Subject: Robot arm for our packing lines

We run packing and sorting lines in our own plants and repair the machines ourselves. We need a four-axis SCARA robot arm for cartons and trays up to 20 kg, at 850 mm reach. Our group will take 600 a year.

The arm must serve conveyors through 300° round its pedestal, pick as close as 250 mm to the pedestal's axis, and lift through 350 mm. Top speeds: 300°/s at the shoulder, 500°/s at the elbow, 1 m/s in lift and 600°/s at the tool. A tray of 0.5 kg m² about the tool axis should reach that last speed in 0.2 s. Places must repeat within ±0.05 mm. The tool end takes 500 N upward when pressing and, with the lift raised for travel, 400 N sideways for short times.

Our pedestals are 280 mm square with 40 mm cut off each corner, and have four M14 threads on a 200 mm square. Keep the arm under 1,200 mm high and 65 kg. Our grippers clamp on 25 mm of a 25 mm h7 shaft end. Two 6 mm air lines and twelve signal cores must reach the outer arm. A separate cabinet supplies 2.9 kW of motors at 200 V, with 24 V and 5 V.

The halls are dusty and sometimes splashed, so IP54. Cartons pass close by and must not snag. If power fails, the load must neither drop nor swing round, and a fitter must be able to free it by hand. Nothing should need re-teaching after a shutdown. We want to change any motor with hand tools, the arm staying on its pedestal.

The builder makes industrial machinery. Its largest machining table takes 800 mm, and its fitters have hand tools and a hoist.

## Design

## What 20 kg at 850 mm asks of each joint

The arm is longest when straight. There, 400 N sideways at the tool asks 400 × 0.85 = 340 N m of the shoulder (J1). With links of 400 and 450 mm, it asks 400 × 0.45 = 180 N m of the elbow (J2). A 500 N press tilts the shoulder bearing by 500 × 0.85 = 425 N m, less the arm's weight.

Picking at 250 mm needs a tight fold. With the elbow at 150°, the tool stands √(400² + 450² − 2 × 400 × 450 × cos 30°) = 225 mm from the axis.

The tray needs 0.5 × 10.5 / 0.2 = 26 N m at the tool axis (J4).

A repeat of 0.05 mm at 850 mm is an angle of 12 arc seconds, so backlash decides the gearing.

## Four choices that set the layout

| Question | Taken | Alternative, and why it loses |
|---|---|---|
| Gearing of J1 and J2 | strain-wave units | planetary: 3 arc minutes of backlash moves the tool 0.7 mm |
| Cables | inside, through hollow reducers | an outside conduit: it can snag cartons |
| Lift (J3) | screw and spline grooves on one shaft | a screw 85 mm beside the shaft: a 500 N press puts 42.5 N m on the guide |
| Tool rotation | reducer on the shaft's axis | a 5:1 belt on a 400 W motor: 3 × 1.27 × 5 = 19 N m at peak |

The J2 motor could stand in the base, with a belt along the inner arm. Behind the elbow, with the arm straight, it is only 320 mm from J1. Its 2.4 kg then adds 0.25 kg m², against 14.5 for the payload, so it goes there and the long belt is saved.

## Motors against needs

| Axis | Drive | Rated / peak | Needed | Top speed |
|---|---|---|---|---|
| J1 | 1 kW, belt 28:45, unit 51:1 | 178 / 450 N m | 340 N m, short | 353°/s at 4,820 rpm |
| J2 | 750 W, belt 1:1, unit 51:1 | 84 / 216 N m | 180 N m, short | 564°/s at 4,790 rpm |
| J3 | 750 W, belt 36:60, lead 25 mm | 850 / 2,000 N | 500 N | 1,120 mm/s at 4,480 rpm |
| J4 | 400 W, belt 20:30, unit 31:1 | 27 / 50 N m | 26 N m | 705°/s at 5,460 rpm |

The flexsplines are fixed and the circular splines turn, so catalogue ratios of 50 and 30 become 51 and 31. At J1's peak the belt pulls 450 / (51 × 0.7) / 0.0358 = 352 N, of the 450 N that its 25 mm width allows. J4 is held to what its reducer bears. The output bearings of J1 and J2 take 850 and 580 N m of tilt, so the controller lowers speed and acceleration with load and lift depth.

## One shaft that lifts and turns

The 25 mm shaft has an 18 mm bore. A turning screw nut lifts it and a spline nut on the J4 reducer turns it. A lead of 25 mm keeps the nut at 2,690 rpm; a 10 mm lead would need 6,000 rpm for 1 m/s. A 20 mm rod travels 85 mm behind the shaft, tied to it by two links whose bearings let the shaft turn.

Locking the screw nut alone doesn't hold the load, because the shaft could spin down through it. Both J3 and J4 therefore have spring-applied brakes. J4's gives 0.6 × 46.5 = 28 N m at the tool. A button on the outer arm releases both from a 24 V rail that stays live after a stop. In a power cut that rail would be dead, so the cabinet must get a 24 V, 7 Ah battery to feed it, which isn't in the design yet. The two brakes draw 11 + 6 = 17 W, or 0.71 A, and a full charge lasts 7 / 0.71 = 9.9 hours by its rating. The button also lets the lift sink under its load, so the fitter must prop that first.

With the lift raised, the tool end is 86 mm below the spline nut. 400 N then gives 34 N m, or about 53 MPa in the shaft at the depth of its races.

## Ends of travel

Urethane meets each stop beyond the working range: at ±169° for J1's ±165°, at ±152° for J2's ±150°, and 3 mm past each end of the lift. J1 uses a lug on the base. J2's stop is inside the elbow, where no carton can reach it.

## Getting lines through two turning joints

Power, encoder, brake, user, air and earth lines form one bundle. Grommets grip it on both sides of each joint, 480 mm apart at J1 and 470 mm at J2. The twist is 165 / 0.48 = 344° a metre and 150 / 0.47 = 319°, within the 360° of robot cable. Acetal sleeves keep it off the fast hollow shafts.

## Materials and processes at 600 a year

| Pieces | Material | Process | What it asks of the shape |
|---|---|---|---|
| Base, inner arm, outer arm, lids | A356 | sand cast, machined | draft, machining stock; walls of 8, 7 and 6 mm in base and arms |
| Wrist housing | 6061-T6 | milled | access from two sides |
| Spline hub, nut bracket | 6061-T6 | turned, then milled | both pilots bored in one chucking |
| Driven pulleys | 6061-T6 | turned, toothed, anodised | teeth open at one end |
| Main and quill covers | PC-ABS | moulded | 3 mm wall, draft |
| Motor plates | 6061-T6 | laser cut, bored | 8 mm plate, to lead heat into the castings |
| Guard, floor plate | 5052-H32 | laser cut, guard folded | 2 mm sheet |
| Connector panel, outlet plate | DC01 steel | laser cut, powder coated | flat |
| J2 stop dog | C45 | milled, zinc plated | one piece with its finger |
| Gaskets | EPDM foam | die cut | 1.5 mm, squeezed to 1 mm |

The volume is too small for die-casting tools of this size, and sand cores give the closed hollow beam. Taken as a 150 × 114 mm box with 7 mm walls, the plain beam sees about 3.4 MPa under 425 N m, against some 60 MPa for sand-cast A356-T6 in fatigue, so stiffness and pouring set its wall, not strength. The elbow, cut by its lid's opening and the stop's track, is still to be worked out. The arms are some 615 and 660 mm long and fit the 800 mm table.

Motors, reducers, screw-spline, belts, motor pulleys, seals and connectors are bought.

## Sealing and memory

V-rings close both arm seams, wipers close the shaft and rod, and foam gaskets close the lids and covers. A filter breather passes the air that the stroke pumps. The encoders count turns from a lithium cell in the rear panel, changed from outside. A 0.47 F capacitor on the battery board bridges the change: in ten minutes, 0.2 mA takes 0.12 C from it and lowers its voltage by 0.26 V.

## Building and repairing it

The J1 gear, belt and motor go into the base, then the inner arm goes on. The outer arm receives its J2 gear on the bench and is screwed up from below the elbow. The J2 motor, J4 drive and lift drive follow. The shaft is screwed up through its nuts, and then the harness and covers go on. A tapped boss on the beam takes an M8 lifting eye for the hoist.

Each motor sits on a slotted plate with two jack screws that tension its belt. J3's and J4's carry the brakes that hold the lift, so the shaft must be propped before either motor is unscrewed. Every line in the bundle unplugs or unscrews at both ends.

## Check against the brief

| Target | Verdict |
|---|---|
| 20 kg at 850 mm | reach met; cycle at full load to be tested |
| 300° round, pick at 250 mm | met for the bare shaft: 330°, 225 mm; at 250 mm the barred zone round J1 leaves gripper and tray 250 − 180 = 70 mm on that side, so the buyer must still say which trays are picked there |
| 350 mm lift | met: 400 mm |
| Top speeds | met by gearing: 353 and 564°/s, 1.12 m/s, 705°/s |
| Tray in 0.2 s | 26 of 50 N m; to be tested with the drive's own inertia |
| ±0.05 mm | to be tested |
| 500 N press | met by the drive: 850 N rated; and by the output bearings: 425 of 850 N m at J1, 225 of 580 N m at J2 |
| 400 N sideways, lift raised | drives: met for short times only, above rated torque; spline nut to be tested |
| Pedestal | met: 262 mm foot, corners cut, four 16 mm holes for M14 on a 200 mm square |
| Under 1,200 mm and 65 kg | met as drawn: 1,056 mm, 58.5 kg calculated; to be checked again with the taller base, its door and two more brakes |
| 25 mm of shaft for the gripper | met: 30 mm |
| Air and signal lines | met: two 6 mm tubes, twelve cores |
| 2.9 kW | met: 1,000 + 750 + 750 + 400 = 2,900 W |
| IP54 | to be tested |
| No snagging | no arm cable runs outside, but the gripper's own lines from the outlet do, and the lower link and the rod move in the open; to be tested, and a way for those lines down the shaft's 18 mm bore to be worked out |
| Load held, freed by hand | lift and tool rotation have brakes, to be tested; missed for J1 and J2, which have none and can swing once stopped; freeing in a power cut missed until the cabinet has its battery, which would then last 9.9 hours by its rating |
| No re-teaching | to be tested |
| Motors changed on the pedestal | missed for J1; J2's and J3's are drawn to lift out once the covers are off; these and J4's to be tested |

J1's motor and belt come out through the floor, so the arm must be unbolted. J4's belt lies under the screw nut's bracket, so the shaft and lift drive come out first. Both follow from stacking the drives on hollow axes. Before release, the base needs a sealed door beside the J1 motor, and height for a brake on it and for its pulley to drop out of the belt; the casting's stiffness and weight must then be worked out anew.

Before release, J1 and J2 also need spring-applied motor brakes, with a release button of their own, so that the lift stays held while the arm is pushed aside. The release rail, now 0.8 A for two brakes, must then be rated for four, and the battery's 9.9 hours worked out anew.

At full depth the tool end is 486 mm below the spline nut. There, 400 N would bend the shaft alone by more than 5 mm, so the controller lowers side acceleration with depth. Fully folded and lowered, the lower link passes 185 mm from J1's axis, only 13 mm outside the pedestal's corners. A wide tray would strike them. The rear panel's sockets reach 150 mm from the axis, which leaves only 35 mm for a plug and its cable before the link strikes them. So the controller checks the lower link, the gripper and the outline entered for each tray against two barred zones: 180 mm round J1's axis, and a box round the plugs on the base's rear panel, measured with their cables on. The model doesn't have the changes to the base and the brakes yet: it still has the lower base without a door, and it lacks the J1 and J2 brakes and their release button.

design.py (build123d, millimetres) builds the pieces and their assembly, and ends with product, the parts list, where each made piece names the folder of its shop programs. Its other words: bodies: what moves as one, the first standing still; joins: how the copies of a body hold; joints: a tree, each at 0 in the pose drawn; stops: copies that meet at the end of a range; couples: gears, screws, belts and cables; cables: drawn only; order: each copy with the way it comes from, and how far; show: about six seconds of the product at work; stands: false if it is held, hung or bolted down; mounted: what a wall, door or bench holds; edge: stands at a table's edge; yearly: how many are made in a year; spec: the ratings, loads, sizes and flows of such a product; drives: what moves each axis; tools: tool points with their payload; unit: two parts of one bought reducer or screw. Part 1 of 4:

FILE: design.py
"""Four-axis SCARA robot, 20 kg at 850 mm. J1 stands on the origin, and the straight arm points to -x."""

import functools
import math
from collections import namedtuple

from build123d import *


ADD, CUT, KEEP = Mode.ADD, Mode.SUBTRACT, Mode.INTERSECT
CENTRE = [(0, 0)]
UP, DOWN = 1, -1


def both(points):
    """Each point and its twin across y = 0."""
    return [(p[0], side * p[1], *p[2:]) for p in points for side in (1, -1)]


def circle_of(count, diameter, start=0, x=0):
    """A bolt circle about (x, 0)."""
    turns = [math.radians(start + 360 * k / count) for k in range(count)]
    return [(x + diameter / 2 * math.cos(a), diameter / 2 * math.sin(a)) for a in turns]


def oblong(x0, x1, half, r):
    """The corner circles of a rounded rectangle."""
    return [(x1 - r, r - half, r), (x1 - r, half - r, r), (x0 + r, half - r, r), (x0 + r, r - half, r)]


def shifted(points, x, way=1):
    return [(x + way * u, v) for u, v in points]


# ---------------------------------------------------------------- axes
INNER_LINK, OUTER_LINK, ROD_OFFSET = 400, 450, 85
ELBOW_X = -INNER_LINK
QUILL_X = ELBOW_X - OUTER_LINK
ROD_X = QUILL_X + ROD_OFFSET
STROKE, STROKE_ABOVE, OVERTRAVEL, LEAD = 400, 37.5, 3, 25
J3_STOPS = [STROKE_ABOVE - STROKE - OVERTRAVEL, STROKE_ABOVE + OVERTRAVEL]
J1_RANGE, J1_STOP, J2_RANGE, J2_STOP = 165, 169, 150, 152  # the working range, and where the buffered stop is met

# ---------------------------------------------------------------- shop sizes
PITCH = {3: 0.5, 4: 0.7, 5: 0.8, 6: 1, 8: 1.25}  # ISO 261 coarse
CLEARANCE = {3: 3.4, 4: 4.5, 5: 5.5, 6: 6.6}  # ISO 273 medium
STOCK, SPOT = 2.5, 1.5  # on the machined faces of castings, and under spot faces
LEAD_IN = 0.5
FIT = 0.04  # off the diameter of a pilot
PLAY = 0.1  # on a seat that is too large for the boring head, and is milled
GASKET, SQUEEZED, SHIM_D = 1.5, 1, {3: 6, 4: 8}  # closed-cell EPDM foam, held to its squeeze by a shim or an insert's flange at each screw
CORD, CORD_GROOVE = 1, (1.4, 0.75)  # the O-ring under a bulkhead fitting
MARK_WIDTH, MARK_DEPTH, MARK_LENGTH = 2.5, 1, 9
DOWEL, DOWEL_LENGTH, DOWEL_TIGHT, DOWEL_LOOSE = 5, 12, 4.98, 5.2  # ISO 2338
DOWEL_ROOM = DOWEL_LENGTH / 2 + 0.3  # the depth of the hole that a dowel slips into
Tapping = namedtuple("Tapping", "size depth points")

# ---------------------------------------------------------------- bought drive units
Reducer = namedtuple("Reducer", "size ratio od flange pilot pilot_h out height shaft bore end bolt bolts bolt_pcd out_pcd pulley_pcd")
J1_UNIT = Reducer(40, 50, 170, 32, 140, 10, 135, 54, 59, 46, 32, 6, 12, 158, 122, 52)
J2_UNIT = Reducer(32, 50, 142, 27, 115, 9, 110, 45, 46, 36, 35, 5, 12, 132, 100, 41)
J4_UNIT = Reducer(25, 30, 110, 23, 90, 8, 85, 38, 40, 28, 13, 4, 8, 102, 77, 34)
UNIT_THREAD, PILOT_DEPTH = 15, 3
Servo = namedtuple("Servo", "frame flange pilot pcd bolt shaft shoulder reach key key_length stator brake")
J1_MOTOR = Servo(80, 8, 70, 90, 6, 19, 11, 40, 6, 22, 98, 0)  # 1 kW
J2_MOTOR = J1_MOTOR._replace(shoulder=7, reach=35, stator=78)  # 750 W
J3_MOTOR = J2_MOTOR._replace(brake=30)  # 750 W with brake
J4_MOTOR = Servo(60, 6, 50, 70, 5, 14, 7, 30, 5, 20, 63, 0)  # 400 W
ENCODER_LENGTH, PLUG, KEY_START = 22, 14, 1
BRAKE_D, BRAKE_HEIGHT, BRAKE_FLANGE = 56, 16, 4
BRAKE_SCREWS, BRAKE_HOLE = circle_of(3, 49, 60), 30

# ---------------------------------------------------------------- belts: HTD 5M
BELT_PITCH, PITCH_LINE, BELT_BACK = 5, 0.57, 1.7
GROOVE_D, GROOVE_DEPTH, TIP_ROUND = 3.25, 2.16, 0.48  # the HTD 5M groove
PULLEY_FLANGE, PULLEY_RIM, PULLEY_HUB = 1.5, 2, 32
Drive = namedtuple("Drive", "driver driven length width hub")  # hub: its length on the motor's pulley
J1_BELT, J2_BELT = Drive(28, 45, 310, 25, 0), Drive(36, 36, 340, 15, 8)
J3_BELT, J4_BELT = Drive(36, 60, 925, 15, 8), Drive(20, 30, 425, 9, 0)


def tip_radius(teeth):
    return round(teeth * BELT_PITCH / math.tau - PITCH_LINE, 2)


def face_width(belt):
    return belt.width + 2


def centres(belt):
    """The distance between the pulleys that the belt's length gives."""
    free = belt.length - (belt.driver + belt.driven) * BELT_PITCH / 2
    step = (belt.driven - belt.driver) * BELT_PITCH / math.tau
    return round((free + math.sqrt(free**2 - 8 * step**2)) / 4, 1)


J1_MOTOR_X, J2_MOTOR_X = -centres(J1_BELT), ELBOW_X + centres(J2_BELT)
J3_MOTOR_X, J4_MOTOR_X = QUILL_X + centres(J3_BELT), QUILL_X + centres(J4_BELT)

# ---------------------------------------------------------------- motor plates, posts and harness clamps
PLATE, WASHER, SLOT_LENGTH, BOSS_D = 8, 1.6, 12, 18  # each plate leads its motor's heat into two pads of a casting
PLATE_SLOTS, ROLL_SLOTS = both([(32, 52), (4, 52)]), both([(16, 52), (-16, 52)])  # +x looks at the driven pulley
PLATE_HALF, PLATE_END, PLATE_TAIL, JACK_EDGE, JACK_LENGTH = 62, 42, 40, 16, 12  # two jack screws push each plate off its rear screws and tension the belt
CHEEK = (45, 16, 100)
CUP_D, CUP_HEIGHT, CUP_FLOOR, CUP_SPIGOT, CUP_SPIGOT_H, CUP_SLOT = 79, 40, 6, 60, 2, 41
POST_FLATS, POST_STUD, POST_THREAD, LONG_POST = 12, 10, 14, 120
SHEET, EYE, EYE_FLATS, EYE_RIM, GRIP = 2, 32, 30, 20, 0.2
BRIDGE_POSTS, EARTH_POINT = both([(34, 52)]), (33, 0)
CLAMP_Y, CLAMP_SCREWS, CLAMP_EARTH = 59, [(-26, -11), (26, -11)], (0, 28)
GUARD_X, GUARD_LENGTH, GUARD_HALF, GUARD_DEPTH, GUARD_POSTS = -600, 94, 44, 22, [(-35, 0), (35, 0)]
SLEEVE_D, SLEEVE_LENGTH, SLEEVE_WALL, SLEEVE_FLANGE, SLEEVE_BOSS, SLEEVE_PITCH = 35, 112, 2, 82, 23, 25
SLEEVE_PILOT, SLEEVE_PILOT_H = J2_UNIT.shaft - 0.2, 1.2  # centres it in the J2 output
SLEEVE_SCREWS = both([(SLEEVE_PITCH, SLEEVE_PITCH), (-SLEEVE_PITCH, SLEEVE_PITCH)])
ARCH_R, J1_ARCH_Z, J2_ARCH_Z = 32, 412, 600  # the harness's slack over each joint
BRACKET_FOOT, BRACKET_X, BRACKET_EYE, BRACKET_HALF = (18, 31, 30.5), 3 * ARCH_R, 26, 23
Strand = namedtuple("Strand", "d angle radius", defaults=[10.6])  # a cable and its place in the round bundle
BUNDLE = {"J2 power": Strand(6.5, 160), "J2 encoder": Strand(5, 200), "J3 power": Strand(6.5, 0), "J3 encoder": Strand(5, 320), "J4 power": Strand(6, 240), "J4 encoder": Strand(5, 120),
          "brakes": Strand(5, 0, 3), "user lines": Strand(5, 280), "air 1": Strand(6, 80), "air 2": Strand(6, 40), "outer earth": Strand(3, 130, 4), "inner earth": Strand(3, 230, 4)}

# ---------------------------------------------------------------- base
FOOT_HALF, FOOT_CORNER, FOOT_TOP, FOOT_RELIEF, FOOT_PAD = 131, 27, 20, 5, 78
FLOOR_HOLE, FLOOR_SPOT, FLOOR_BOLTS = 16, 30, both([(100, 100), (-100, 100)])  # M14 bolts on a 200 mm square
FLOOR_DOWEL, FLOOR_DOWELS = 8, both([(86, 118)])
BARREL_FOOT, BARREL_TOP, BARREL_Z, NECK, NECK_Z, BASE_TOP = 121, 118, 167, 99, 200, 218
BASE_WALL, DECK_Z, DECK_HOLE = 8, 196, 84
FLOOR_SEAT_D, FLOOR_SEAT_Z = 256, 9
FLOOR_TAPS = Tapping(4, 7, circle_of(6, 240, 30))
PANEL_X, PANEL_PAD, PANEL_PAD_TOP, PANEL_HALF, PANEL_Z, PANEL_SHEET = 114, 74, 166, 66, (26, 154), 2.5
WINDOW_HALF, WINDOW_Z, PANEL_FACE_Z = 48, (36, 142), 23
PANEL_TAPS = Tapping(4, 7, [(y, z) for z in (36, 90, 144) for y in (59, -59)])
MAIN_SOCKETS = [(-20, 100), (-20, 56)]
PANEL_CELL, PANEL_USER, PANEL_AIR, PANEL_BREATHER, PANEL_EARTH = (27, 121), (27, 91), [(16, 67), (37, 67)], (27, 47), (-2, 130)
LUG_X, LUG_HALF = -133, 9
STOP_PAD, STOP_PAD_X, STOP_PAD_Z = (20, 12, 3), -115, 211  # on both flanks of the lug
BASE_PLUG_ANGLE, BASE_PLUG_Z, PLUG_SINK, PLUG_BOSS = -67, 176, 13.5, (16, 12)
CONE_SLOPE = (BARREL_TOP - NECK - 0.5) / (NECK_Z - BARREL_Z)
BASE_PORT = Plane(Rotation(0, 0, BASE_PLUG_ANGLE) * Location((BARREL_TOP - CONE_SLOPE * (BASE_PLUG_Z - BARREL_Z), 0, BASE_PLUG_Z), (0, 90 - math.degrees(math.atan(CONE_SLOPE)), 0)))
J1_TAPS = Tapping(J1_UNIT.bolt, 15, circle_of(J1_UNIT.bolts, J1_UNIT.bolt_pcd))
J1_PAD_Z, J1_PAD_SPOT, J1_PAD_TAPS = 154, 50, Tapping(6, 15, shifted(PLATE_SLOTS, J1_MOTOR_X))
J1_PAD_CENTRES = both([(J1_MOTOR_X + (PLATE_SLOTS[0][0] + PLATE_SLOTS[2][0]) / 2, PLATE_SLOTS[0][1])])
J1_FACE = J1_PAD_Z - PLATE
BOARD, BOARD_SIZE, BOARD_X, STANDOFF = 1.6, (84, 70), 34, 8
BOARD_HOLES = both([(37, 30), (-37, 30)])
ENCODER_PORTS, CABINET_PORT, CELL_PORT = [(-26, -11), (-26, 11), (-14, -11), (-14, 11)], (2, 0), (18, 24)

# ---------------------------------------------------------------- inner arm
SKIRT_Z, SKIRT_R, WAIST_Z, SHOULDER_TOP, ARM_WALL = 219.5, 98.5, 348, 409, 7
SHOULDER = [(0, 0, 105), (98, -61, 24), (-121, 0, 250), (98, 61, 24)]
SHOULDER_NECK = [(0, 0, 96), (55, -34, 32), (-15, 0, 109), (55, 34, 32)]
SHOULDER_KNEE, SHOULDER_RIM, RIM_HEIGHT = 266, 17, 16
BEAM_HALF, BEAM_Z, BEAM_BLEND = (76, 93), (284, 398.5), 10
ELBOW_TOP, ELBOW_R, ELBOW_WAIST, ELBOW_MOUTH = 408.5, 82.5, 86.5, 68
ELBOW_SEAM_Z, ELBOW_SLANT = 294, 6
J1_OUT = BASE_TOP + J1_UNIT.height
J2_SEAT = 410
J2_OUT = J2_SEAT - J2_UNIT.height
ARM_FLOOR, ARM_HOLE, ARM_STOCK, ARM_SPOT = 12, 85, 3.5, {5: 10, 6: 14}
J1_SEAL, J2_SEAL = (170, 185, 6.5), (142, 157, 6.5)  # a V-ring's shaft, and the bore and depth of its recess
V_RING_HEIGHT, V_RING_WIDTH, V_RING_STRETCH = 6.5, 8, 0.0204  # type L as fitted; as sold its bore is a tenth under size
J1_OUT_BOLTS = circle_of(J1_UNIT.bolts, J1_UNIT.out_pcd, 15)
J2_OUT_BOLTS = circle_of(J2_UNIT.bolts, J2_UNIT.out_pcd, 15, ELBOW_X)
PAD_Y, PAD_Z, PAD_LENGTH, PAD_HEIGHT, PAD_PITCH = 106, 268, 82, 20, 60
PAD_TAPS = Tapping(8, 12, [(-PAD_PITCH / 2, PAD_Z), (PAD_PITCH / 2, PAD_Z)])
ARM_EARTH_ANGLE = 150
ARM_EARTH_TAP = Tapping(4, 8.5, circle_of(1, J1_UNIT.out_pcd, ARM_EARTH_ANGLE))
RIB_X, RIB_Z, RIB_HALF = 126, 205, 8
ARM_PLUG_X, ARM_PLUG_Z, ARM_PORT_X = 128, 278, 80
EYE_BOSS, EYE_TAP = 25, Tapping(8, 15, [(-200, 0)])  # takes a DIN 580 M8 lifting eye
LID_NOTCHES = [(-94.8, 0, 180), (-10, 94.3, 96), (-10, -94.3, -96), (106, 72, 54), (106, -72, -54)]
LID_TAPS = Tapping(4, 9, [p[:2] for p in LID_NOTCHES])
LID_ROOF, LID_WALL, LID_SEAT, LID_STOCK = (25, 31, 500, 480), 4, 5, 1.5  # a roof: x and z of the crest, radius along and across
CAP_NOTCHES = [(0, 75, 90), (0, -75, -90)]
CAP_TAPS = Tapping(4, 9, [p[:2] for p in CAP_NOTCHES])
CAP_ROOF = (-12, 22, 290, 285)
ELBOW_SEAM = Location((ELBOW_X, 0, ELBOW_SEAM_Z), (0, ELBOW_SLANT + 180, 0))  # its z points down, its x to the quill
DOG_R, DOG_WIDTH, DOG_ANGLE, DOG_PLATE, DOG_SEAT = 64.5, 16, 47, 8, 3  # the J2 stop: a dog under the reducer's housing runs in a track in the elbow
FINGER_D, FINGER_ANGLE, FINGER_LENGTH, FINGER_RUBBER = 8, 5, 10.5, 2.5
TRACK_R, TRACK_PLAY, TRACK_Z = 66.5, 1, (363, 378)
TRACK_WIDTH, TRACK_END = FINGER_D + 2 * (FINGER_RUBBER + TRACK_PLAY), 180 - J2_STOP - FINGER_ANGLE + math.degrees(TRACK_PLAY / TRACK_R)

# ---------------------------------------------------------------- outer arm
ARM = [(QUILL_X, 0, 74), (-460, 707, 800), (-325, -22, 63), (-325, 22, 63), (-460, -707, 800)]
TRAY_Z, TRAY_TOP, TRAY_LEAN, TRAY_WALL, TRAY_FLOOR = 429, 526, 6, 6, 436
FLUTES = [(x, side * y, side * angle) for x, y, angle in [(-881, 59, 118), (-735, 72.5, 93), (-592, 80, 93), (-449, 85.5, 89), (-304, 73.5, 68)] for side in (1, -1)]
COVER_SCREWS, FLUTE_TOP, NOTCH_R = [p[:2] for p in FLUTES], 497, 4.3
TRAY_BOSS_R, TRAY_HOLE = 83, 76
BOSS_TOP, ROLL_PAD_TOP, GUARD_BOSS_TOP = 468, 512.5, 477.5
WRIST = [(QUILL_X, 0, 52), (-722, -22, 24), (-722, 22, 24)]
WRIST_NOSE = [(QUILL_X, 0, 42), (ROD_X, 0, 42)]
WRIST_Z, WRIST_STEPS, WRIST_LIP, WRIST_FLOOR, WRIST_POCKET, WRIST_SEAT = 425, (410, 394, 390, 382), 5.5, 8, 9.5, 6
WRIST_NOTCHES = [(QUILL_X, 46.5, 90), (QUILL_X, -46.5, -90)]
WRIST_TAPS = Tapping(4, 7.5, [p[:2] for p in WRIST_NOTCHES] + both([(-712, 28)]))
WRIST_BOSS_D, WRIST_BOSS_TOP = 12, TRAY_FLOOR + 3  # keeps the rear screws' holes blind
WRIST_DOWELS = [(-795, 42), (-795, -42)]
J4_OUT = 450
J4_SEAT, J4_BACK = J4_OUT + J4_UNIT.height - J4_UNIT.flange, J4_OUT + J4_UNIT.height
NOSE_BLOCK_X, NOSE_BLOCK_TOP, HUB_ROOM, HUB_ROOM_Z, HUB_HOLE = -788, 472, 93, 437, 68
NOSE_PAD_X, NOSE_PAD_HALF, NOSE_PAD_TOP, NOSE_PAD_R = -921, 12, 470, 7
NOSE_TAPS = Tapping(4, 8, [(y, z) for z in (437, 462) for y in (6, -6)])
J2_TAPS = Tapping(J2_UNIT.bolt, 15, circle_of(J2_UNIT.bolts, J2_UNIT.bolt_pcd, 180 / J2_UNIT.bolts, ELBOW_X))
J4_TAPS = Tapping(J4_UNIT.bolt, 10, circle_of(J4_UNIT.bolts, J4_UNIT.bolt_pcd, 0, QUILL_X))
J2_BOSSES, J3_BOSSES, J4_BOSSES = shifted(PLATE_SLOTS, J2_MOTOR_X, -1), shifted(PLATE_SLOTS, J3_MOTOR_X, -1), shifted(ROLL_SLOTS, J4_MOTOR_X)
MOTOR_PADS = [(Tapping(6, 15, points), top) for points, top in ((J2_BOSSES, BOSS_TOP), (J3_BOSSES, BOSS_TOP), (J4_BOSSES, ROLL_PAD_TOP))]
GUARD_TAPS, CLAMP_TAPS = Tapping(6, 15, shifted(GUARD_POSTS, GUARD_X)), Tapping(6, 15, [(ELBOW_X + x, CLAMP_Y - y) for x, y in CLAMP_SCREWS])
BUSH_D, BUSH_LENGTH, BUSH_FLANGE, BUSH_FLANGE_H, BUSH_BOSS_TOP = 32, 42, 54, 8, 444  # LMF20UU
BUSH_TAPS = Tapping(5, 10, circle_of(4, 43, 45, ROD_X))
J2_FACE, J3_FACE, J4_FACE = BOSS_TOP + PLATE, BOSS_TOP + CHEEK[2], ROLL_PAD_TOP + PLATE

# ---------------------------------------------------------------- covers
COVER_WALL, COVER_Z, COVER_LEAN, BEAD, BEAD_HEIGHT = 3, TRAY_TOP + SQUEEZED, 4, 1.2, 7
ROOF, HUMP_ROOF = (-480, 634, 1600, 220), (-380, 657, 650, 260)
HUMP = [(-435, 0, 79), (-325, -22, 52), (-325, 22, 52)]
TOWER = [(QUILL_X, 0, 51), (-734, -20, 36), (-734, 20, 36)]
COLLAR_TOP, TOWER_BAND, TOWER_STEP, TOWER_TOP, TOWER_NOSE_R, TOWER_SEAT = 652, 695, 703, 1056, 55, 4
TOWER_Z = COLLAR_TOP + SQUEEZED
TOWER_NOTCHES = [(x, side * y, side * 92.5) for x, y in [(-827, 57), (-743, 60.7)] for side in (1, -1)] + [(QUILL_X - 56, 0, 180)]
TOWER_SCREWS = [p[:2] for p in TOWER_NOTCHES]
OUTLET_X, OUTLET_HALF, OUTLET_TOP = -591, (38, 51), 639
OUTLET_SCREWS, OUTLET_WINDOW = both([(31, 44), (-31, 44)]), oblong(-29, 29, 36, 6)
OUTLET_AIR, OUTLET_USER, OUTLET_BUTTON = [(-12, 20), (14, 20)], (-12, -18), (14, -18)
INSERT_LENGTH, OUTLET_INSERT_LENGTH = 6, 5
FRAME, FRAME_INSET, FRAME_WIDTH, FRAME_BOSS, FRAME_HOLE, GLUE_GAP = 8, 2.4, 7, 15, 6.5, 0.25

# ---------------------------------------------------------------- quill
QUILL_D, QUILL_BORE, QUILL_TIP, QUILL_TOP = 25, 18, 268, 995  # tool end 25 h7
TOOL_FLAT, TOOL_FLAT_Z = 1, (5, 25)  # takes the tool clamp's torque
ROD_D, ROD_TIP, ROD_TOP = 20, 300, 992
LINK_Z, LINK_HEIGHT, LINK_RING, LINK_HALF, LINK_END, LINK_PINCH = (309, 972.5), 18, 66, 15, 112, 103
BEARING_D, BEARING_WIDTH, BEARING_SHOULDER, CLIP_GROOVE, CLIP_WIDTH, CLIP_WALL = 47, 12, 2.5, 49.5, 1.85, 4.5  # 6005, and a spiral ring in a DIN 472 groove
COLLAR_D, COLLAR_HEIGHT, COLLAR_NOSE, COLLAR_NOSE_H, COLLAR_PINCH, SLIT = 44, 10, 30, 3.5, 17, 1.5
RING_GROOVE, RING_WIDTH, RING, RING_BAND = 23.9, 2.15, 2, (3.4, 1.8)  # DIN 471 heavy, over each link's bearing; these rings take the buffers' thrust
BUFFER_D, BUFFER_BORE, BUFFER, BUFFER_WASHER = 44, 24.6, 12, (39, 4)
SPLINE_Z, SPLINE_D, SPLINE_LENGTH, SPLINE_FLANGE, SPLINE_FLANGE_H = 391, 40, 60, 62, 9
SPLINE_TAPS = Tapping(5, 10, circle_of(4, 51, 45))
HUB_FLANGE, HUB_FLANGE_H, HUB_PILOT = 90, 8, 2
HUB_BOLTS = circle_of(J4_UNIT.bolts, J4_UNIT.out_pcd, 22.5)
NUT_Z, NUT_D, NUT_LENGTH, NUT_RING, NUT_FLANGE, NUT_FLANGE_H = 515, 43, 55, 56, 72, 6
NUT_TAPS, NUT_PULLEY_SCREWS = Tapping(4, 8, circle_of(6, 64, 30)), circle_of(4, 36, 45)
STAND_D, STAND_FOOT, STAND_ROOF, STAND_NECK, STAND_SEAT, STAND_HEIGHT = 112, 14, 31, 40, 47, 57
STAND_RECESS, STAND_SINK, STAND_SLOT_Y, STAND_SLOT, STAND_SLOT_H = 76, 7.5, 20.5, 10, 27
LIFT_PILOT, LIFT_WEB, LIFT_ROOM, QUILL_WAY = 2, 4, 80, 27
STOP_D, STOP_CUP, STOP_BORE, STOP_WALL, STOP_DROP = 117, 70, 56, 6, 17  # the fixed seat of the lower stop, which dips into the lift pulley
SPACER_D, SPACER, STOP_TAPS = 8, 50, Tapping(5, 10, both(circle_of(3, 109, 30)[:2]))
QUILL_WIPER, ROD_WIPER, FELT, FELT_BORE = (25, 33, 4), (20, 28, 4), 3, 22.4  # the felt swells into the quill's races
Fitting = namedtuple("Fitting", "thread pitch body out inside flats nut")
MAIN_SOCKET, USER_SOCKET, AIR_UNION = Fitting(25, 1.5, 31, 29, 18, 30, 6), Fitting(16, 1.5, 18, 14, 16, 19, 4), Fitting(12, 1, 14, 15, 16, 17, 4)
BUTTON, BREATHER, CELL_HOLDER = Fitting(12, 1, 14, 4, 18, 17, 4), Fitting(12, 1, 14, 7, 10, 17, 4), Fitting(20, 1, 24, 10, 44, 24, 4)
CELL_D, CELL_LENGTH = 14.5, 50.5  # ER14505
LOCK_WASHER, LUG, LUG_LENGTH = 0.5, 0.8, 16


# ================================================================ features
def tangents(circles):
    """The direction of the outward normal on each straight of the outline."""
    pairs = zip(circles, circles[1:] + circles[:1])
    return [math.atan2(y1 - y0, x1 - x0) - math.acos((r0 - r1) / math.hypot(x1 - x0, y1 - y0)) for (x0, y0, r0), (x1, y1, r1) in pairs]


def outline(circles, inset=0, z=0):
    """The face inside a band drawn anticlockwise round circles (x, y, r), set in by inset."""
    def on(c, a):
        return c[0] + (c[2] - inset) * math.cos(a), c[1] + (c[2] - inset) * math.sin(a), z

    turns, edges = tangents(circles), []
    for k, circle in enumerate(circles):
        a, b = turns[k - 1], turns[k]
        edges.append(Edge.make_three_point_arc(on(circle, a), on(circle, a + (b - a) % math.tau / 2), on(circle, b)))
        edges.append(Edge.make_line(on(circle, b), on(circles[(k + 1) % len(circles)], b)))
    return Face(Wire(edges))


def prism(circles, z0, z1, inset=0, mode=ADD):
    extrude(outline(circles, inset, z0), z1 - z0, dir=(0, 0, 1), mode=mode)


def tapered(circles, levels, mode=ADD):
    """A drafted body through levels (z, inset) of one outline."""
    loft([outline(circles, inset, z) for z, inset in levels], ruled=True, mode=mode)


def polygon(points, radii=()):
    face = Face(Wire.make_polygon(points))
    for point, radius in zip(points, radii):
        if radius:
            face = face.fillet_2d(radius, [face.vertices().sort_by_distance(point)[0]])
    return face


def turned(profile, x=0, y=0, mode=ADD):
    """Revolves corners (r, z) or (r, z, fillet) about an upright axis."""
    section = polygon([(x - p[0], y, p[1]) for p in profile], [p[2] if len(p) > 2 else 0 for p in profile])
    revolve(section, Axis((x, y, 0), (0, 0, 1)), mode=mode)


def slab(profile, half, mode=ADD):
    """Extrudes corners (x, z) or (x, z, fillet) to both sides of y = 0."""
    section = polygon([(p[0], -half, p[1]) for p in profile], [p[2] if len(p) > 2 else 0 for p in profile])
    extrude(section, 2 * half, dir=(0, 1, 0), mode=mode)


def block(x, y, z, mode=ADD):
    with Locations((sum(x) / 2, sum(y) / 2, sum(z) / 2)):
        Box(abs(x[1] - x[0]), abs(y[1] - y[0]), abs(z[1] - z[0]), mode=mode)


def rounds(d, z0, z1, points=CENTRE, mode=ADD, on=Plane.XY):
    with Locations(*[on.location * Location((x, y, (z0 + z1) / 2)) for x, y in points]):
        Cylinder(d / 2, abs(z1 - z0), mode=mode)


def cones(d0, d1, z0, z1, points=CENTRE, mode=ADD, on=Plane.XY):
    (z0, d0), (z1, d1) = sorted([(z0, d0), (z1, d1)])
    with Locations(*[on.location * Location((x, y, (z0 + z1) / 2)) for x, y in points]):
        Cone(d0 / 2, d1 / 2, z1 - z0, mode=mode)


def holes(d, z0, z1, points=CENTRE, on=Plane.XY):
    rounds(d, z0, z1, points, CUT, on)


def seat(d, face, floor, points=CENTRE):
    """A bore from face to floor, with its lead-in."""
    holes(d, face, floor, points)
    cones(d + 2 * LEAD_IN, d, face, face + math.copysign(LEAD_IN, floor - face), points, CUT)


def drill_depth(taps):
    return taps.depth + 3 * PITCH[taps.size]


def tapped(taps, face, way, on=Plane.XY):
    """Blind threads from a face, over their tap holes."""
    holes(taps.size, face, face + way * taps.depth, taps.points, on)
    holes(taps.size - PITCH[taps.size], face, face + way * drill_depth(taps), taps.points, on)


def pads(points, levels, mode=CUT):
    """An oblong pad on each side of y = 0, round the two screws there."""
    for side in (1, -1):
        tapered([(x, y, BOSS_D / 2) for x, y in points if side * y > 0], levels, mode)


def arc_slot(radius, start, end, width):
    """A slot along an arc about the origin, between two angles."""
    with BuildSketch(mode=Mode.PRIVATE) as slot_plan:
        SlotArc(Edge.make_circle(radius, start_angle=start, end_angle=end), width)
    return slot_plan.sketch


def outward(x, y, angle, by=12):
    return x + by * math.cos(math.radians(angle)), y + by * math.sin(math.radians(angle))


def lay(strand):
    return circle_of(1, 2 * strand.radius, strand.angle)[0]


def gasket_notches(places):
    """Keeps screws at places (x, y, outward angle) outside a gasket's line."""
    for x, y, angle in places:
        prism([(x, y, SHIM_D[4] / 2), (*outward(x, y, angle), SHIM_D[4] / 2)], 0, GASKET, mode=CUT)


def reamed(d, face, floor, points):
    """Blind dowel holes, over their drilled holes."""
    holes(d, face, floor, points)
    holes(round(d - 0.2, 1), face, floor + math.copysign(1, floor - face), points)


def notches(places, z0, z1, grow, flare=2.5):
    """Recesses for screw heads at places (x, y, outward angle), drafted from their floor at z0."""
    for x, y, angle in places:
        tapered([(x, y, NOTCH_R), (*outward(x, y, angle), NOTCH_R + flare)], [(z0, 0), (z1, -grow)], CUT)


def crown(x, top, along, across, sweep=20, half=110, depth=240):
    """All that lies under a roof that is curved both ways."""
    edge = top - half**2 / (2 * across)
    sides = Wire.make_polygon([(x, half, edge), (x, half, top - depth), (x, -half, top - depth), (x, -half, edge)], close=False)
    section = Face(Wire([Edge.make_bezier((x, -half, edge), (x, 0, 2 * top - edge), (x, half, edge)), *sides.edges()]))
    axis = Axis((x, 0, top - along), (0, 1, 0))
    return Solid.revolve(section.rotate(axis, -sweep), 2 * sweep, axis)


def under(roof, wall):
    x, top, along, across = roof
    return x, top - wall, along - wall, across - wall


def keel(start, end, radius):
    """A round keel whose lowest line runs from start to end (x, z)."""
    way = Vector(end[0] - start[0], 0, end[1] - start[1])
    centre = Vector(start[0], 0, start[1]) + way.normalized().cross(Vector(0, 1, 0)) * radius
    return Solid.make_cylinder(radius, way.length, Plane(centre, x_dir=way.cross(Vector(0, 1, 0)), z_dir=way))


def brow(part, above):
    """The edges between a body's side and its roof."""
    roof = part.faces().filter_by(lambda f: f.bounding_box().min.Z > above and f.normal_at().Z > 0.3)
    edges = [e for f in roof for e in f.edges()]
    return [e for e in edges if sum(e.is_same(other) for other in edges) == 1]


def mark_point(x, radius):
    """Where the cutter of a zero mark stands, on the near side of a joint."""
    return [(x, -radius - MARK_WIDTH / 2 + MARK_DEPTH)]


def radial(angle, z):
    """A plane whose z looks outward from the upright axis."""
    return Plane((0, 0, z), x_dir=(0, 0, 1), z_dir=(math.cos(math.radians(angle)), math.sin(math.radians(angle)), 0))


def plug_port(on, face, depth):
    """A port for purge air and the leak test, which a countersunk M6 screw shuts."""
    holes(6, face + 1, face - 13, on=on)
    holes(5, face, face - depth, on=on)
    cones(PLUG_SINK + 2, 6, face + 1, face - (PLUG_SINK - 6) / 2, mode=CUT, on=on)


# ================================================================ base
@functools.cache
def base_skin():
    """The outside of the base as cast."""
    far, near = FOOT_HALF - 4, FOOT_HALF - FOOT_CORNER - 2
    corners = [(far, -near), (far, near), (near, far), (-near, far), (-far, near), (-far, -near), (-near, -far), (near, -far)]
    with BuildPart() as skin:
        turned([(0, FOOT_TOP - 1), (BARREL_FOOT + 8, FOOT_TOP - 1), (BARREL_FOOT + 8, FOOT_TOP), (BARREL_FOOT, FOOT_TOP, 5), (BARREL_TOP, BARREL_Z, 6),
                (NECK + 0.5, NECK_Z, 5), (NECK, BASE_TOP + STOCK), (0, BASE_TOP + STOCK)])
        slab([(PANEL_X + 4, FOOT_TOP), (140, FOOT_TOP), (140, NECK_Z), (PANEL_X + 0.5, NECK_Z)], PANEL_PAD, CUT)
        tapered(oblong(60, PANEL_X + 4, PANEL_PAD + 1, 6), [(FOOT_TOP, 0), (PANEL_PAD_TOP, (PANEL_PAD_TOP - FOOT_TOP) * 3.5 / (NECK_Z - FOOT_TOP))])
        tapered([(x, y, 4) for x, y in corners], [(-STOCK, 0.5), (FOOT_TOP, 0)])
        for turn in (0, 90):
            with Locations(Rotation(0, 0, turn)):
                add(Solid.extrude(polygon([(-FOOT_PAD - 1, -140, -STOCK), (FOOT_PAD + 1, -140, -STOCK), (FOOT_PAD - 1, -140, FOOT_RELIEF), (1 - FOOT_PAD, -140, FOOT_RELIEF)]), (0, 280, 0)), mode=CUT)
        slab([(-90, BASE_TOP + STOCK), (LUG_X, BASE_TOP + STOCK), (LUG_X, NECK_Z, 3), (-108, BARREL_Z + 9), (-90, BARREL_Z + 9)], LUG_HALF)  # J1 stop
    return skin.part


@functools.cache
def base_room():
    """The inside of the base, as its core leaves it."""
    with BuildPart() as room:
        turned([(0, -10), (BARREL_FOOT - BASE_WALL, -10), (BARREL_TOP - BASE_WALL + 1, BARREL_Z - 3, 6), (NECK - 7, DECK_Z - SPOT, 4), (DECK_HOLE / 2, DECK_Z - SPOT),
                (DECK_HOLE / 2, BASE_TOP - J1_UNIT.pilot_h - 1 + STOCK), (J1_UNIT.pilot / 2 - STOCK, BASE_TOP - J1_UNIT.pilot_h - 1 + STOCK, 3),
                (J1_UNIT.pilot / 2 - STOCK, BASE_TOP + 10), (0, BASE_TOP + 10)])
        block((PANEL_X - BASE_WALL, 130), (-70, 70), (-10, NECK_Z), CUT)
        holes(PLUG_BOSS[0], -PLUG_BOSS[1], 0, on=BASE_PORT)
        pads(J1_PAD_TAPS.points, [(J1_PAD_Z - STOCK, 0), (DECK_Z, -1)])
        window = Plane.YZ.offset(90) * Pos(0, sum(WINDOW_Z) / 2) * outline(oblong(-WINDOW_HALF, WINDOW_HALF, (WINDOW_Z[1] - WINDOW_Z[0]) / 2, 8))
        extrude(window, 35, dir=(1, 0, 0))
    return room.part


def make_base():
    with BuildPart() as base:
        add(base_skin())
        add(base_room(), mode=CUT)
        block((-140, 140), (-140, 140), (-10, 0), CUT)
        block((-140, 140), (-140, 140), (BASE_TOP, BASE_TOP + 10), CUT)
        block((PANEL_X, 125), (-80, 80), (PANEL_FACE_Z, NECK_Z), CUT)
        holes(FLOOR_SEAT_D, 0, FLOOR_SEAT_Z)
        tapped(FLOOR_TAPS, FLOOR_SEAT_Z, UP)
        holes(FLOOR_HOLE, 0, FOOT_TOP, FLOOR_BOLTS)
        holes(FLOOR_SPOT, FOOT_TOP - SPOT, FOOT_TOP + 10, FLOOR_BOLTS)
        reamed(FLOOR_DOWEL, 0, 10, FLOOR_DOWELS)
        seat(J1_UNIT.pilot + PLAY, BASE_TOP, BASE_TOP - J1_UNIT.pilot_h - 1)
        tapped(J1_TAPS, BASE_TOP, DOWN)
        holes(J1_PAD_SPOT, J1_PAD_Z - 10, J1_PAD_Z, J1_PAD_CENTRES)
        tapped(J1_PAD_TAPS, J1_PAD_Z, UP)
        holes(16, DECK_Z - 10, DECK_Z, BRIDGE_POSTS)
        holes(6, DECK_Z, BASE_TOP, BRIDGE_POSTS)
        tapped(PANEL_TAPS, PANEL_X, DOWN, Plane.YZ)
        plug_port(BASE_PORT, 0, 16)
        holes(MARK_WIDTH, BASE_TOP - MARK_LENGTH, BASE_TOP, mark_point(0, NECK))
    return base.part


def sheet_piece(shape, thickness, cutouts):
    """A flat piece from a diameter or an outline, less cutouts [(diameter or outline, points)]."""
    with BuildPart() as piece:
        if isinstance(shape, list):
            prism(shape, 0, thickness)
        else:
            rounds(shape, 0, thickness)
        for cutout, points in cutouts:
            if isinstance(cutout, list):
                for x, y in points:
                    prism([(x + u, y + v, r) for u, v, r in cutout], 0, thickness, mode=CUT)
            else:
                holes(cutout, 0, thickness, points)
    return piece.part


def inset_by(circles, inset):
    return [(x, y, r - inset) for x, y, r in circles]


def on_panel(points):
    return [(y, z - sum(PANEL_Z) / 2) for y, z in points]


PANEL = oblong(-PANEL_HALF, PANEL_HALF, (PANEL_Z[1] - PANEL_Z[0]) / 2, 5)


def make_floor_plate():
    return sheet_piece(FLOOR_SEAT_D - 2, SHEET, [(CLEARANCE[4], FLOOR_TAPS.points), (4.2, shifted(BOARD_HOLES, BOARD_X))])


def make_floor_gasket():
    with BuildPart() as gasket:
        rounds(FLOOR_SEAT_D - 1, 0, GASKET)
        holes(2 * (BARREL_FOOT - BASE_WALL) - 1, 0, GASKET)
        holes(SHIM_D[4], 0, GASKET, FLOOR_TAPS.points)
    return gasket.part


def make_connector_panel():
    fittings = [(MAIN_SOCKET, MAIN_SOCKETS), (CELL_HOLDER, [PANEL_CELL]), (USER_SOCKET, [PANEL_USER]), (AIR_UNION, PANEL_AIR), (BREATHER, [PANEL_BREATHER])]
    return sheet_piece(PANEL, PANEL_SHEET, [(CLEARANCE[4], on_panel(PANEL_TAPS.points)), (4, on_panel([PANEL_EARTH])), *[(fitting.thread + 0.4, on_panel(points)) for fitting, points in fittings]])


def make_panel_gasket():
    window = oblong(-WINDOW_HALF, WINDOW_HALF, (WINDOW_Z[1] - WINDOW_Z[0]) / 2, 8)
    return sheet_piece(inset_by(PANEL, -0.2), GASKET, [(SHIM_D[4], on_panel(PANEL_TAPS.points)), (window, on_panel([(0, sum(WINDOW_Z) / 2)]))])


def make_battery_board():
    return sheet_piece(oblong(-BOARD_SIZE[0] / 2, BOARD_SIZE[0] / 2, BOARD_SIZE[1] / 2, 3), BOARD, [(3.2, BOARD_HOLES)])


# ================================================================ inner arm
def beam_section(x, half, inset=0):
    low, high = BEAM_Z
    side = [(half - 19, low + 16, 14), (half - 20, WAIST_Z, 20), (half - 35, high - 27.5, 26)]
    circles = side + [(0, high - 500, 500)] + [(-y, z, r) for y, z, r in side[::-1]] + [(0, low + 500, 500)]
    return Plane.YZ.offset(x) * outline(circles, inset)


def elbow_barrel(inset, z0, z1):
    """The elbow's barrel, widest at the waist."""
    bulge = lambda z: ELBOW_WAIST - inset - (ELBOW_WAIST - ELBOW_R) * ((z - WAIST_Z) / (ELBOW_TOP - WAIST_Z)) ** 2
    side = Edge.make_three_point_arc(*[(ELBOW_X - bulge(z), 0, z) for z in (z0, (z0 + z1) / 2, z1)])
    core = Wire.make_polygon([side @ 1, (ELBOW_X, 0, z1), (ELBOW_X, 0, z0), side @ 0], close=False)
    return Solid.revolve(Face(Wire([side, *core.edges()])), 360, Axis((ELBOW_X, 0, 0), (0, 0, 1)))


def past_seam(offset):
    """What lies beyond the elbow's slanted seam."""
    return Solid.make_box(220, 220, 60, Plane((-110, -110, offset))).moved(ELBOW_SEAM)


@functools.cache
def inner_arm_skin():
    """The outside of the inner arm as cast."""
    with BuildPart() as skin:
        loft([outline(SHOULDER_NECK, 0, SKIRT_Z + 8), outline(SHOULDER, 3, SHOULDER_KNEE), outline(SHOULDER, 0, WAIST_Z), outline(SHOULDER, 2.3, SHOULDER_TOP + ARM_STOCK)], ruled=True)
        add(elbow_barrel(0, 265, ELBOW_TOP + ARM_STOCK))
        loft([beam_section(ELBOW_X, BEAM_HALF[0]), beam_section(0, BEAM_HALF[1])], ruled=True)
        fillet(skin.edges(Select.NEW), BEAM_BLEND)
        turned([(0, SKIRT_Z - ARM_STOCK), (SKIRT_R, SKIRT_Z - ARM_STOCK), (SKIRT_R + 2.5, SHOULDER_KNEE - 3), (0, SHOULDER_KNEE - 3)])
        add(past_seam(ARM_STOCK), mode=CUT)
        add(keel((-240, BEAM_Z[0] + 3), (-85, BEAM_Z[0] - 27), 45))
        slab([(NECK + 2.5, RIB_Z), (RIB_X, RIB_Z, 2), (RIB_X - 1.5, SHOULDER_KNEE + 2), (90, SHOULDER_KNEE + 2), (90, SKIRT_Z + 2), (NECK + 2.5, SKIRT_Z + 2)], RIB_HALF)  # J1 stop
        turned([(0, BEAM_Z[1] - 4), (EYE_BOSS / 2 + 3, BEAM_Z[1] - 4), (EYE_BOSS / 2 + 3, BEAM_Z[1] - 1), (EYE_BOSS / 2, BEAM_Z[1] + 2), (EYE_BOSS / 2, SHOULDER_TOP + ARM_STOCK), (0, SHOULDER_TOP + ARM_STOCK)], *EYE_TAP.points[0])
        pad = [((PAD_HEIGHT - PAD_LENGTH) / 2, PAD_Z, PAD_HEIGHT / 2), ((PAD_LENGTH - PAD_HEIGHT) / 2, PAD_Z, PAD_HEIGHT / 2)]
        for side in (1, -1):
            loft([Plane.XZ * outline(pad, -2, side * 85), Plane.XZ * outline(pad, 0, side * PAD_Y)], ruled=True)
    return skin.part


@functools.cache
def inner_arm_room():
    """The inside of the inner arm, as its core leaves it: from the shoulder through the beam to the elbow."""
    j1_floor, j2_floor = J1_OUT + ARM_FLOOR + SPOT, J2_OUT - ARM_FLOOR - SPOT
    with BuildPart() as mouth:
        add(elbow_barrel(ARM_WALL, 270, j2_floor))
        add(past_seam(-RIM_HEIGHT), mode=CUT)
        rounds(2 * ELBOW_MOUTH, -RIM_HEIGHT - 5, 10, on=Plane(ELBOW_SEAM))
    with BuildPart() as room:
        loft([beam_section(ELBOW_X, BEAM_HALF[0], ARM_WALL), beam_section(0, BEAM_HALF[1], ARM_WALL)], ruled=True)
        holes(2 * ELBOW_R - 2, j2_floor, ELBOW_TOP, [(ELBOW_X, 0)])
        holes(2 * ELBOW_MOUTH + 12, 280, ELBOW_SEAM_Z + 12, [(ELBOW_X - 8, 0)])
        block((ELBOW_X - 1, ELBOW_X + 45), (-90, 90), (280, j2_floor), CUT)
        holes(EYE_BOSS, BEAM_Z[1] - 12, SHOULDER_TOP, EYE_TAP.points)
        add(mouth.part)
        rim = SHOULDER_TOP - RIM_HEIGHT
        tapered(SHOULDER, [(j1_floor, ARM_WALL + 7), (j1_floor + 5, ARM_WALL + 2), (WAIST_Z, ARM_WALL), (rim - 8, ARM_WALL + 1.5), (rim, SHOULDER_RIM), (SHOULDER_TOP + 10, SHOULDER_RIM)])
        for x, way, unit, out, floor, face, seal in ((0, UP, J1_UNIT, J1_OUT, j1_floor, SKIRT_Z, J1_SEAL), (ELBOW_X, DOWN, J2_UNIT, J2_OUT, j2_floor, ELBOW_TOP, J2_SEAL)):
            wall, pilot, step = seal[0] / 2 + 3.5, unit.out / 2 - STOCK, out - way * (PILOT_DEPTH + 1)
            turned([(0, face - way * 10), (wall, face - way * 10), (wall, step - way * 4, 3), (pilot + 8, step - way * 4), (pilot + 6, step), (pilot, step), (pilot, out - way * STOCK),
                    (ARM_HOLE / 2, out - way * STOCK), (ARM_HOLE / 2, floor + way * 2), (0, floor + way * 2)], x)
    return room.part


def dowel_point(unit, x=0):
    """The dowel that clocks the inner arm on a reducer: it is pressed into the arm, and slips into the output ring."""
    return [(x, unit.out_pcd / 2)]


def make_inner_arm():
    elbow = [(ELBOW_X, 0)]
    with BuildPart() as arm:
        add(inner_arm_skin())
        add(inner_arm_room(), mode=CUT)
        block((-250, 140), (-120, 120), (SHOULDER_TOP, SHOULDER_TOP + 10), CUT)
        holes(2 * ELBOW_WAIST + 10, ELBOW_TOP, ELBOW_TOP + 10, elbow)
        holes(2 * NECK + 2, SKIRT_Z - 10, SKIRT_Z)
        add(past_seam(0), mode=CUT)
        for at, way, unit, out, face, seal, bolts in ((CENTRE, UP, J1_UNIT, J1_OUT, SKIRT_Z, J1_SEAL, J1_OUT_BOLTS), (elbow, DOWN, J2_UNIT, J2_OUT, ELBOW_TOP, J2_SEAL, J2_OUT_BOLTS)):
            seat(seal[1], face, face + way * seal[2], at)
            seat(unit.out + PLAY, out - way * (PILOT_DEPTH + 1), out, at)
            holes(CLEARANCE[unit.bolt], out, out + way * ARM_FLOOR, bolts)
            holes(ARM_SPOT[unit.bolt], out + way * ARM_FLOOR, out + way * (ARM_FLOOR + 6), bolts)
            reamed(DOWEL_TIGHT, out, out + way * DOWEL_LENGTH / 2, dowel_point(unit, at[0][0]))
        extrude(Pos(ELBOW_X, 0, TRACK_Z[0]) * arc_slot(TRACK_R, TRACK_END, 360 - TRACK_END, TRACK_WIDTH), TRACK_Z[1] - TRACK_Z[0], dir=(0, 0, 1), mode=CUT)
        tapped(LID_TAPS, SHOULDER_TOP, DOWN)
        tapped(EYE_TAP, SHOULDER_TOP, DOWN)
        tapped(ARM_EARTH_TAP, J1_OUT + ARM_FLOOR + SPOT, DOWN)
        tapped(CAP_TAPS, 0, DOWN, Plane(ELBOW_SEAM))
        for side in (1, -1):
            tapped(PAD_TAPS, side * PAD_Y, -side, Plane.XZ)
        plug_port(radial(0, ARM_PLUG_Z), ARM_PLUG_X - 1.5, ARM_PLUG_X - ARM_PORT_X)
        holes(6, J1_OUT - 12, ARM_PLUG_Z + 2.5, [(ARM_PORT_X, 0)])
        holes(MARK_WIDTH, SKIRT_Z, SKIRT_Z + MARK_LENGTH, mark_point(0, SKIRT_R + 0.3))
        holes(MARK_WIDTH, ELBOW_TOP - MARK_LENGTH, ELBOW_TOP, mark_point(ELBOW_X, ELBOW_R + 0.6))
    return arm.part


@functools.cache
def shoulder_lid_room():
    with BuildPart() as room:
        tapered(SHOULDER, [(-5, 3 + LID_WALL), (40, 6 + LID_WALL)])
        add(crown(*under(LID_ROOF, LID_WALL), half=120), mode=KEEP)
        fillet(brow(room.part, 3), 3)
        cones(16, 20, -5, 40, LID_TAPS.points, CUT)
    return room.part


@functools.cache
def shoulder_lid_casting():
    """Its rim, once faced, lies at z = 0."""
    with BuildPart() as lid:
        tapered(SHOULDER, [(-LID_STOCK, 2.3), (40, 5)])
        add(crown(*LID_ROOF, half=120), mode=KEEP)
        fillet(brow(lid.part, 3), 4)
        notches(LID_NOTCHES, LID_SEAT + 1, 40, 1.5)
        add(shoulder_lid_room(), mode=CUT)
    return lid.part


def make_shoulder_lid():
    with BuildPart() as lid:
        add(shoulder_lid_casting())
        block((-120, 140), (-120, 120), (-5, 0), CUT)
        holes(CLEARANCE[4], 0, LID_SEAT, LID_TAPS.points)
        holes(8, LID_SEAT, LID_SEAT + 10, LID_TAPS.points)
    return lid.part

def make_shoulder_gasket():
    with BuildPart() as gasket:
        prism(SHOULDER, 0, GASKET, 3)
        prism(SHOULDER, 0, GASKET, SHOULDER_RIM + 0.6, CUT)
        holes(SHIM_D[4], 0, GASKET, LID_TAPS.points)
    return gasket.part


@functools.cache
def elbow_lid_room():
    with BuildPart() as room:
        cones(2 * ELBOW_MOUTH + 2, 2 * ELBOW_MOUTH - 4, -5, 30)
        add(crown(*under(CAP_ROOF, LID_WALL), sweep=30, depth=60), mode=KEEP)
        fillet(brow(room.part, 1), 3)
    return room.part


@functools.cache
def elbow_lid_casting():
    """Its rim lies at z = 0; it is deepest toward the beam."""
    with BuildPart() as lid:
        cones(2 * ELBOW_R + 1, 2 * ELBOW_R - 9, -LID_STOCK, 30)
        add(crown(*CAP_ROOF, sweep=30, depth=60), mode=KEEP)
        fillet(brow(lid.part, 1), 3)
        notches(CAP_NOTCHES, LID_SEAT, 30, 1.2)
        add(elbow_lid_room(), mode=CUT)
    return lid.part


def make_elbow_lid():
    with BuildPart() as lid:
        add(elbow_lid_casting())
        block((-90, 90), (-90, 90), (-5, 0), CUT)
        holes(CLEARANCE[4], 0, LID_SEAT, CAP_TAPS.points)
        holes(8, LID_SEAT - 1, LID_SEAT + 10, CAP_TAPS.points)
    return lid.part


def make_elbow_gasket():
    return sheet_piece(2 * ELBOW_R - 0.6, GASKET, [(2 * ELBOW_MOUTH - 0.4, CENTRE), (SHIM_D[4], CAP_TAPS.points)])


DOG_SCREWS = both(circle_of(J2_UNIT.bolts, J2_UNIT.bolt_pcd, 180 / J2_UNIT.bolts)[:2])
FINGER = [(x, y, FINGER_D / 2) for x, y in both(circle_of(1, 2 * TRACK_R, FINGER_ANGLE))]


def dog_plan():
    return arc_slot(DOG_R, -DOG_ANGLE, DOG_ANGLE, DOG_WIDTH)


def make_stop_dog():
    """Turns with the outer arm on four of the reducer's screws; the J2 axis is its origin."""
    with BuildPart() as dog:
        extrude(dog_plan(), DOG_PLATE, dir=(0, 0, 1))
        prism(FINGER, DOG_PLATE, DOG_PLATE + FINGER_LENGTH)
        holes(CLEARANCE[5], 0, DOG_SEAT, DOG_SCREWS)
        holes(9.5, DOG_SEAT, DOG_PLATE, DOG_SCREWS)
    return dog.part


# ================================================================ outer arm
def tray_inset(z):
    return TRAY_LEAN * (TRAY_TOP - z) / (TRAY_TOP - TRAY_Z)


@functools.cache
def outer_arm_skin():
    """The outside of the tray as cast."""
    top, elbow = TRAY_TOP + STOCK, [(ELBOW_X, 0)]
    with BuildPart() as skin:
        tapered(ARM, [(TRAY_Z, TRAY_LEAN), (top, tray_inset(top))])
        fillet(skin.faces().sort_by(Axis.Z)[0].edges(), 2)
        nose_pad = [(NOSE_PAD_X - STOCK, y, z) for y, z in ((0.8 - NOSE_PAD_HALF, TRAY_Z + 1), (NOSE_PAD_HALF - 0.8, TRAY_Z + 1), (NOSE_PAD_HALF, NOSE_PAD_TOP), (-NOSE_PAD_HALF, NOSE_PAD_TOP))]
        extrude(polygon(nose_pad, (0, 0, NOSE_PAD_R, NOSE_PAD_R)), 30, dir=(1, 0, 0))
        notches(FLUTES, FLUTE_TOP, TRAY_Z - 1, 1.3, 5)
        cones(2 * TRAY_BOSS_R, 2 * TRAY_BOSS_R + 1.6, J2_SEAT - STOCK, TRAY_Z + 1, elbow)
        tapered(WRIST, [(WRIST_Z - STOCK, -1), (TRAY_Z + 1, -2)])
        with BuildPart(mode=Mode.PRIVATE) as belly:
            add(keel((-694, WRIST_Z + 3), (ELBOW_X - 55, J2_SEAT + 3), 70))
            block((-720, ELBOW_X), (-80, 80), (TRAY_Z + 2, 600), CUT)
        add(belly.part)
    return skin.part


@functools.cache
def outer_arm_room():
    """The inside of the tray, with its ribs and bosses left out of it."""
    top = TRAY_TOP + 10
    with BuildPart() as room:
        tapered(ARM, [(TRAY_FLOOR, tray_inset(TRAY_FLOOR) + TRAY_WALL), (top, tray_inset(top) + TRAY_WALL)])
        fillet(room.faces().sort_by(Axis.Z)[0].edges(), 3)
        slab([(-930, TRAY_Z), (NOSE_BLOCK_X + 2, TRAY_Z), (NOSE_BLOCK_X, NOSE_BLOCK_TOP, 3), (-930, NOSE_BLOCK_TOP)], 90, CUT)
        cones(21.5, 17.5, TRAY_Z, top, COVER_SCREWS, CUT)
        for taps, level in MOTOR_PADS:
            pads(taps.points, [(TRAY_Z, -1.6), (level + STOCK, 0)])
        cones(BOSS_D + 3, BOSS_D, TRAY_Z, GUARD_BOSS_TOP + STOCK, GUARD_TAPS.points, CUT)
        cones(WRIST_BOSS_D + 2, WRIST_BOSS_D, TRAY_Z, WRIST_BOSS_TOP, WRIST_TAPS.points[2:], CUT)
        for x, y in CLAMP_TAPS.points:
            tapered([(x, y, 7), (x, y + 20, 7)], [(TRAY_Z, -2), (TRAY_TOP + STOCK, 0)], CUT)
        tapered([(NOSE_BLOCK_X - 10, 0, 30), (ROD_X, 0, 30)], [(TRAY_Z, -1), (BUSH_BOSS_TOP, 0)], CUT)
        for start, end in zip(J4_BOSSES, J2_BOSSES[2:]):
            tapered([(*start, 3), (*end, 3)], [(TRAY_Z, -1), (TRAY_FLOOR + 22, 0)], CUT)
        tapered([(-592, -84, 3), (-592, 84, 3)], [(TRAY_Z, -1), (TRAY_FLOOR + 26, 0)], CUT)
        turned([(0, WRIST_Z - 10), (HUB_HOLE / 2 - STOCK - 1, WRIST_Z - 10), (HUB_HOLE / 2 - STOCK, HUB_ROOM_Z + STOCK), (HUB_ROOM / 2 - STOCK - 1, HUB_ROOM_Z + STOCK),
                (HUB_ROOM / 2 - STOCK + 0.5, NOSE_BLOCK_TOP + 5), (0, NOSE_BLOCK_TOP + 5)], QUILL_X)
        step = J2_SEAT + J2_UNIT.pilot_h + 1 - STOCK
        turned([(0, J2_SEAT - 10), (J2_UNIT.pilot / 2 - STOCK + 0.5, J2_SEAT - 10), (J2_UNIT.pilot / 2 - STOCK - 0.5, step), (TRAY_HOLE / 2, step), (TRAY_HOLE / 2 + 1, TRAY_FLOOR + 5), (0, TRAY_FLOOR + 5)], ELBOW_X)
    return room.part


def make_outer_arm():
    elbow, quill, rod = [(ELBOW_X, 0)], [(QUILL_X, 0)], [(ROD_X, 0)]
    with BuildPart() as tray:
        add(outer_arm_skin())
        add(outer_arm_room(), mode=CUT)
        block((-930, -250), (-100, 100), (TRAY_TOP, TRAY_TOP + 10), CUT)
        holes(2 * TRAY_BOSS_R + 10, J2_SEAT - 10, J2_SEAT, elbow)
        prism(WRIST, WRIST_Z - 10, WRIST_Z, -3, CUT)
        block((-930, NOSE_PAD_X), (-20, 20), (TRAY_Z, NOSE_PAD_TOP + 0.5), CUT)
        holes(CLEARANCE[4], FLUTE_TOP, TRAY_TOP, COVER_SCREWS)
        seat(J2_UNIT.pilot + PLAY, J2_SEAT, J2_SEAT + J2_UNIT.pilot_h + 1, elbow)
        tapped(J2_TAPS, J2_SEAT, UP)
        seat(J4_UNIT.od + PLAY, NOSE_BLOCK_TOP, J4_SEAT, quill)
        holes(HUB_ROOM, HUB_ROOM_Z, J4_SEAT, quill)
        holes(HUB_HOLE, WRIST_Z, HUB_ROOM_Z, quill)
        tapped(J4_TAPS, J4_SEAT, DOWN)
        for taps, top in MOTOR_PADS:
            pads(taps.points, [(top, -1), (top + 5, -1)])
        holes(BOSS_D + 2, GUARD_BOSS_TOP, GUARD_BOSS_TOP + 5, GUARD_TAPS.points)
        for taps, top in (*MOTOR_PADS, (GUARD_TAPS, GUARD_BOSS_TOP), (CLAMP_TAPS, TRAY_TOP)):
            tapped(taps, top, DOWN)
        seat(BUSH_D, WRIST_Z, BUSH_BOSS_TOP + 1, rod)
        tapped(BUSH_TAPS, WRIST_Z, UP)
        tapped(WRIST_TAPS, WRIST_Z, UP)
        reamed(DOWEL_TIGHT, WRIST_Z, WRIST_Z + DOWEL_LENGTH / 2, WRIST_DOWELS)
        tapped(NOSE_TAPS, NOSE_PAD_X, UP, Plane.YZ)
        holes(MARK_WIDTH, J2_SEAT, J2_SEAT + MARK_LENGTH, mark_point(ELBOW_X, TRAY_BOSS_R + 0.3))
    return tray.part


WIPER_SEATS = [(QUILL_X, *QUILL_WIPER[:2], QUILL_WIPER[2] + FELT), (ROD_X, *ROD_WIPER)]


def make_wrist_housing():
    first, second, third, bottom = WRIST_STEPS
    with BuildPart() as housing:
        prism(WRIST, first, WRIST_Z)
        prism(WRIST_NOSE, second, first)
        tapered(WRIST_NOSE, [(third, second - third), (second, 0)])
        prism(WRIST_NOSE, bottom, third, WRIST_LIP)
        prism(WRIST_NOSE, bottom + WRIST_FLOOR, WRIST_Z, WRIST_POCKET, CUT)
        for x, shaft, outside, depth in WIPER_SEATS:
            holes(shaft + 2, bottom, WRIST_Z, [(x, 0)])
            seat(outside, bottom, bottom + depth, [(x, 0)])
        holes(CLEARANCE[4], first, WRIST_Z, WRIST_TAPS.points)
        holes(8, first, WRIST_Z - WRIST_SEAT, WRIST_TAPS.points)
        for x, y, _ in WRIST_NOTCHES:
            block((x - 4, x + 4), (y, y + math.copysign(10, y)), (first, WRIST_Z - WRIST_SEAT), CUT)
        holes(DOWEL_LOOSE, WRIST_Z - DOWEL_ROOM, WRIST_Z, WRIST_DOWELS)
    return housing.part


def make_quill_felt():
    return sheet_piece(QUILL_WIPER[1], FELT, [(FELT_BORE, CENTRE)])
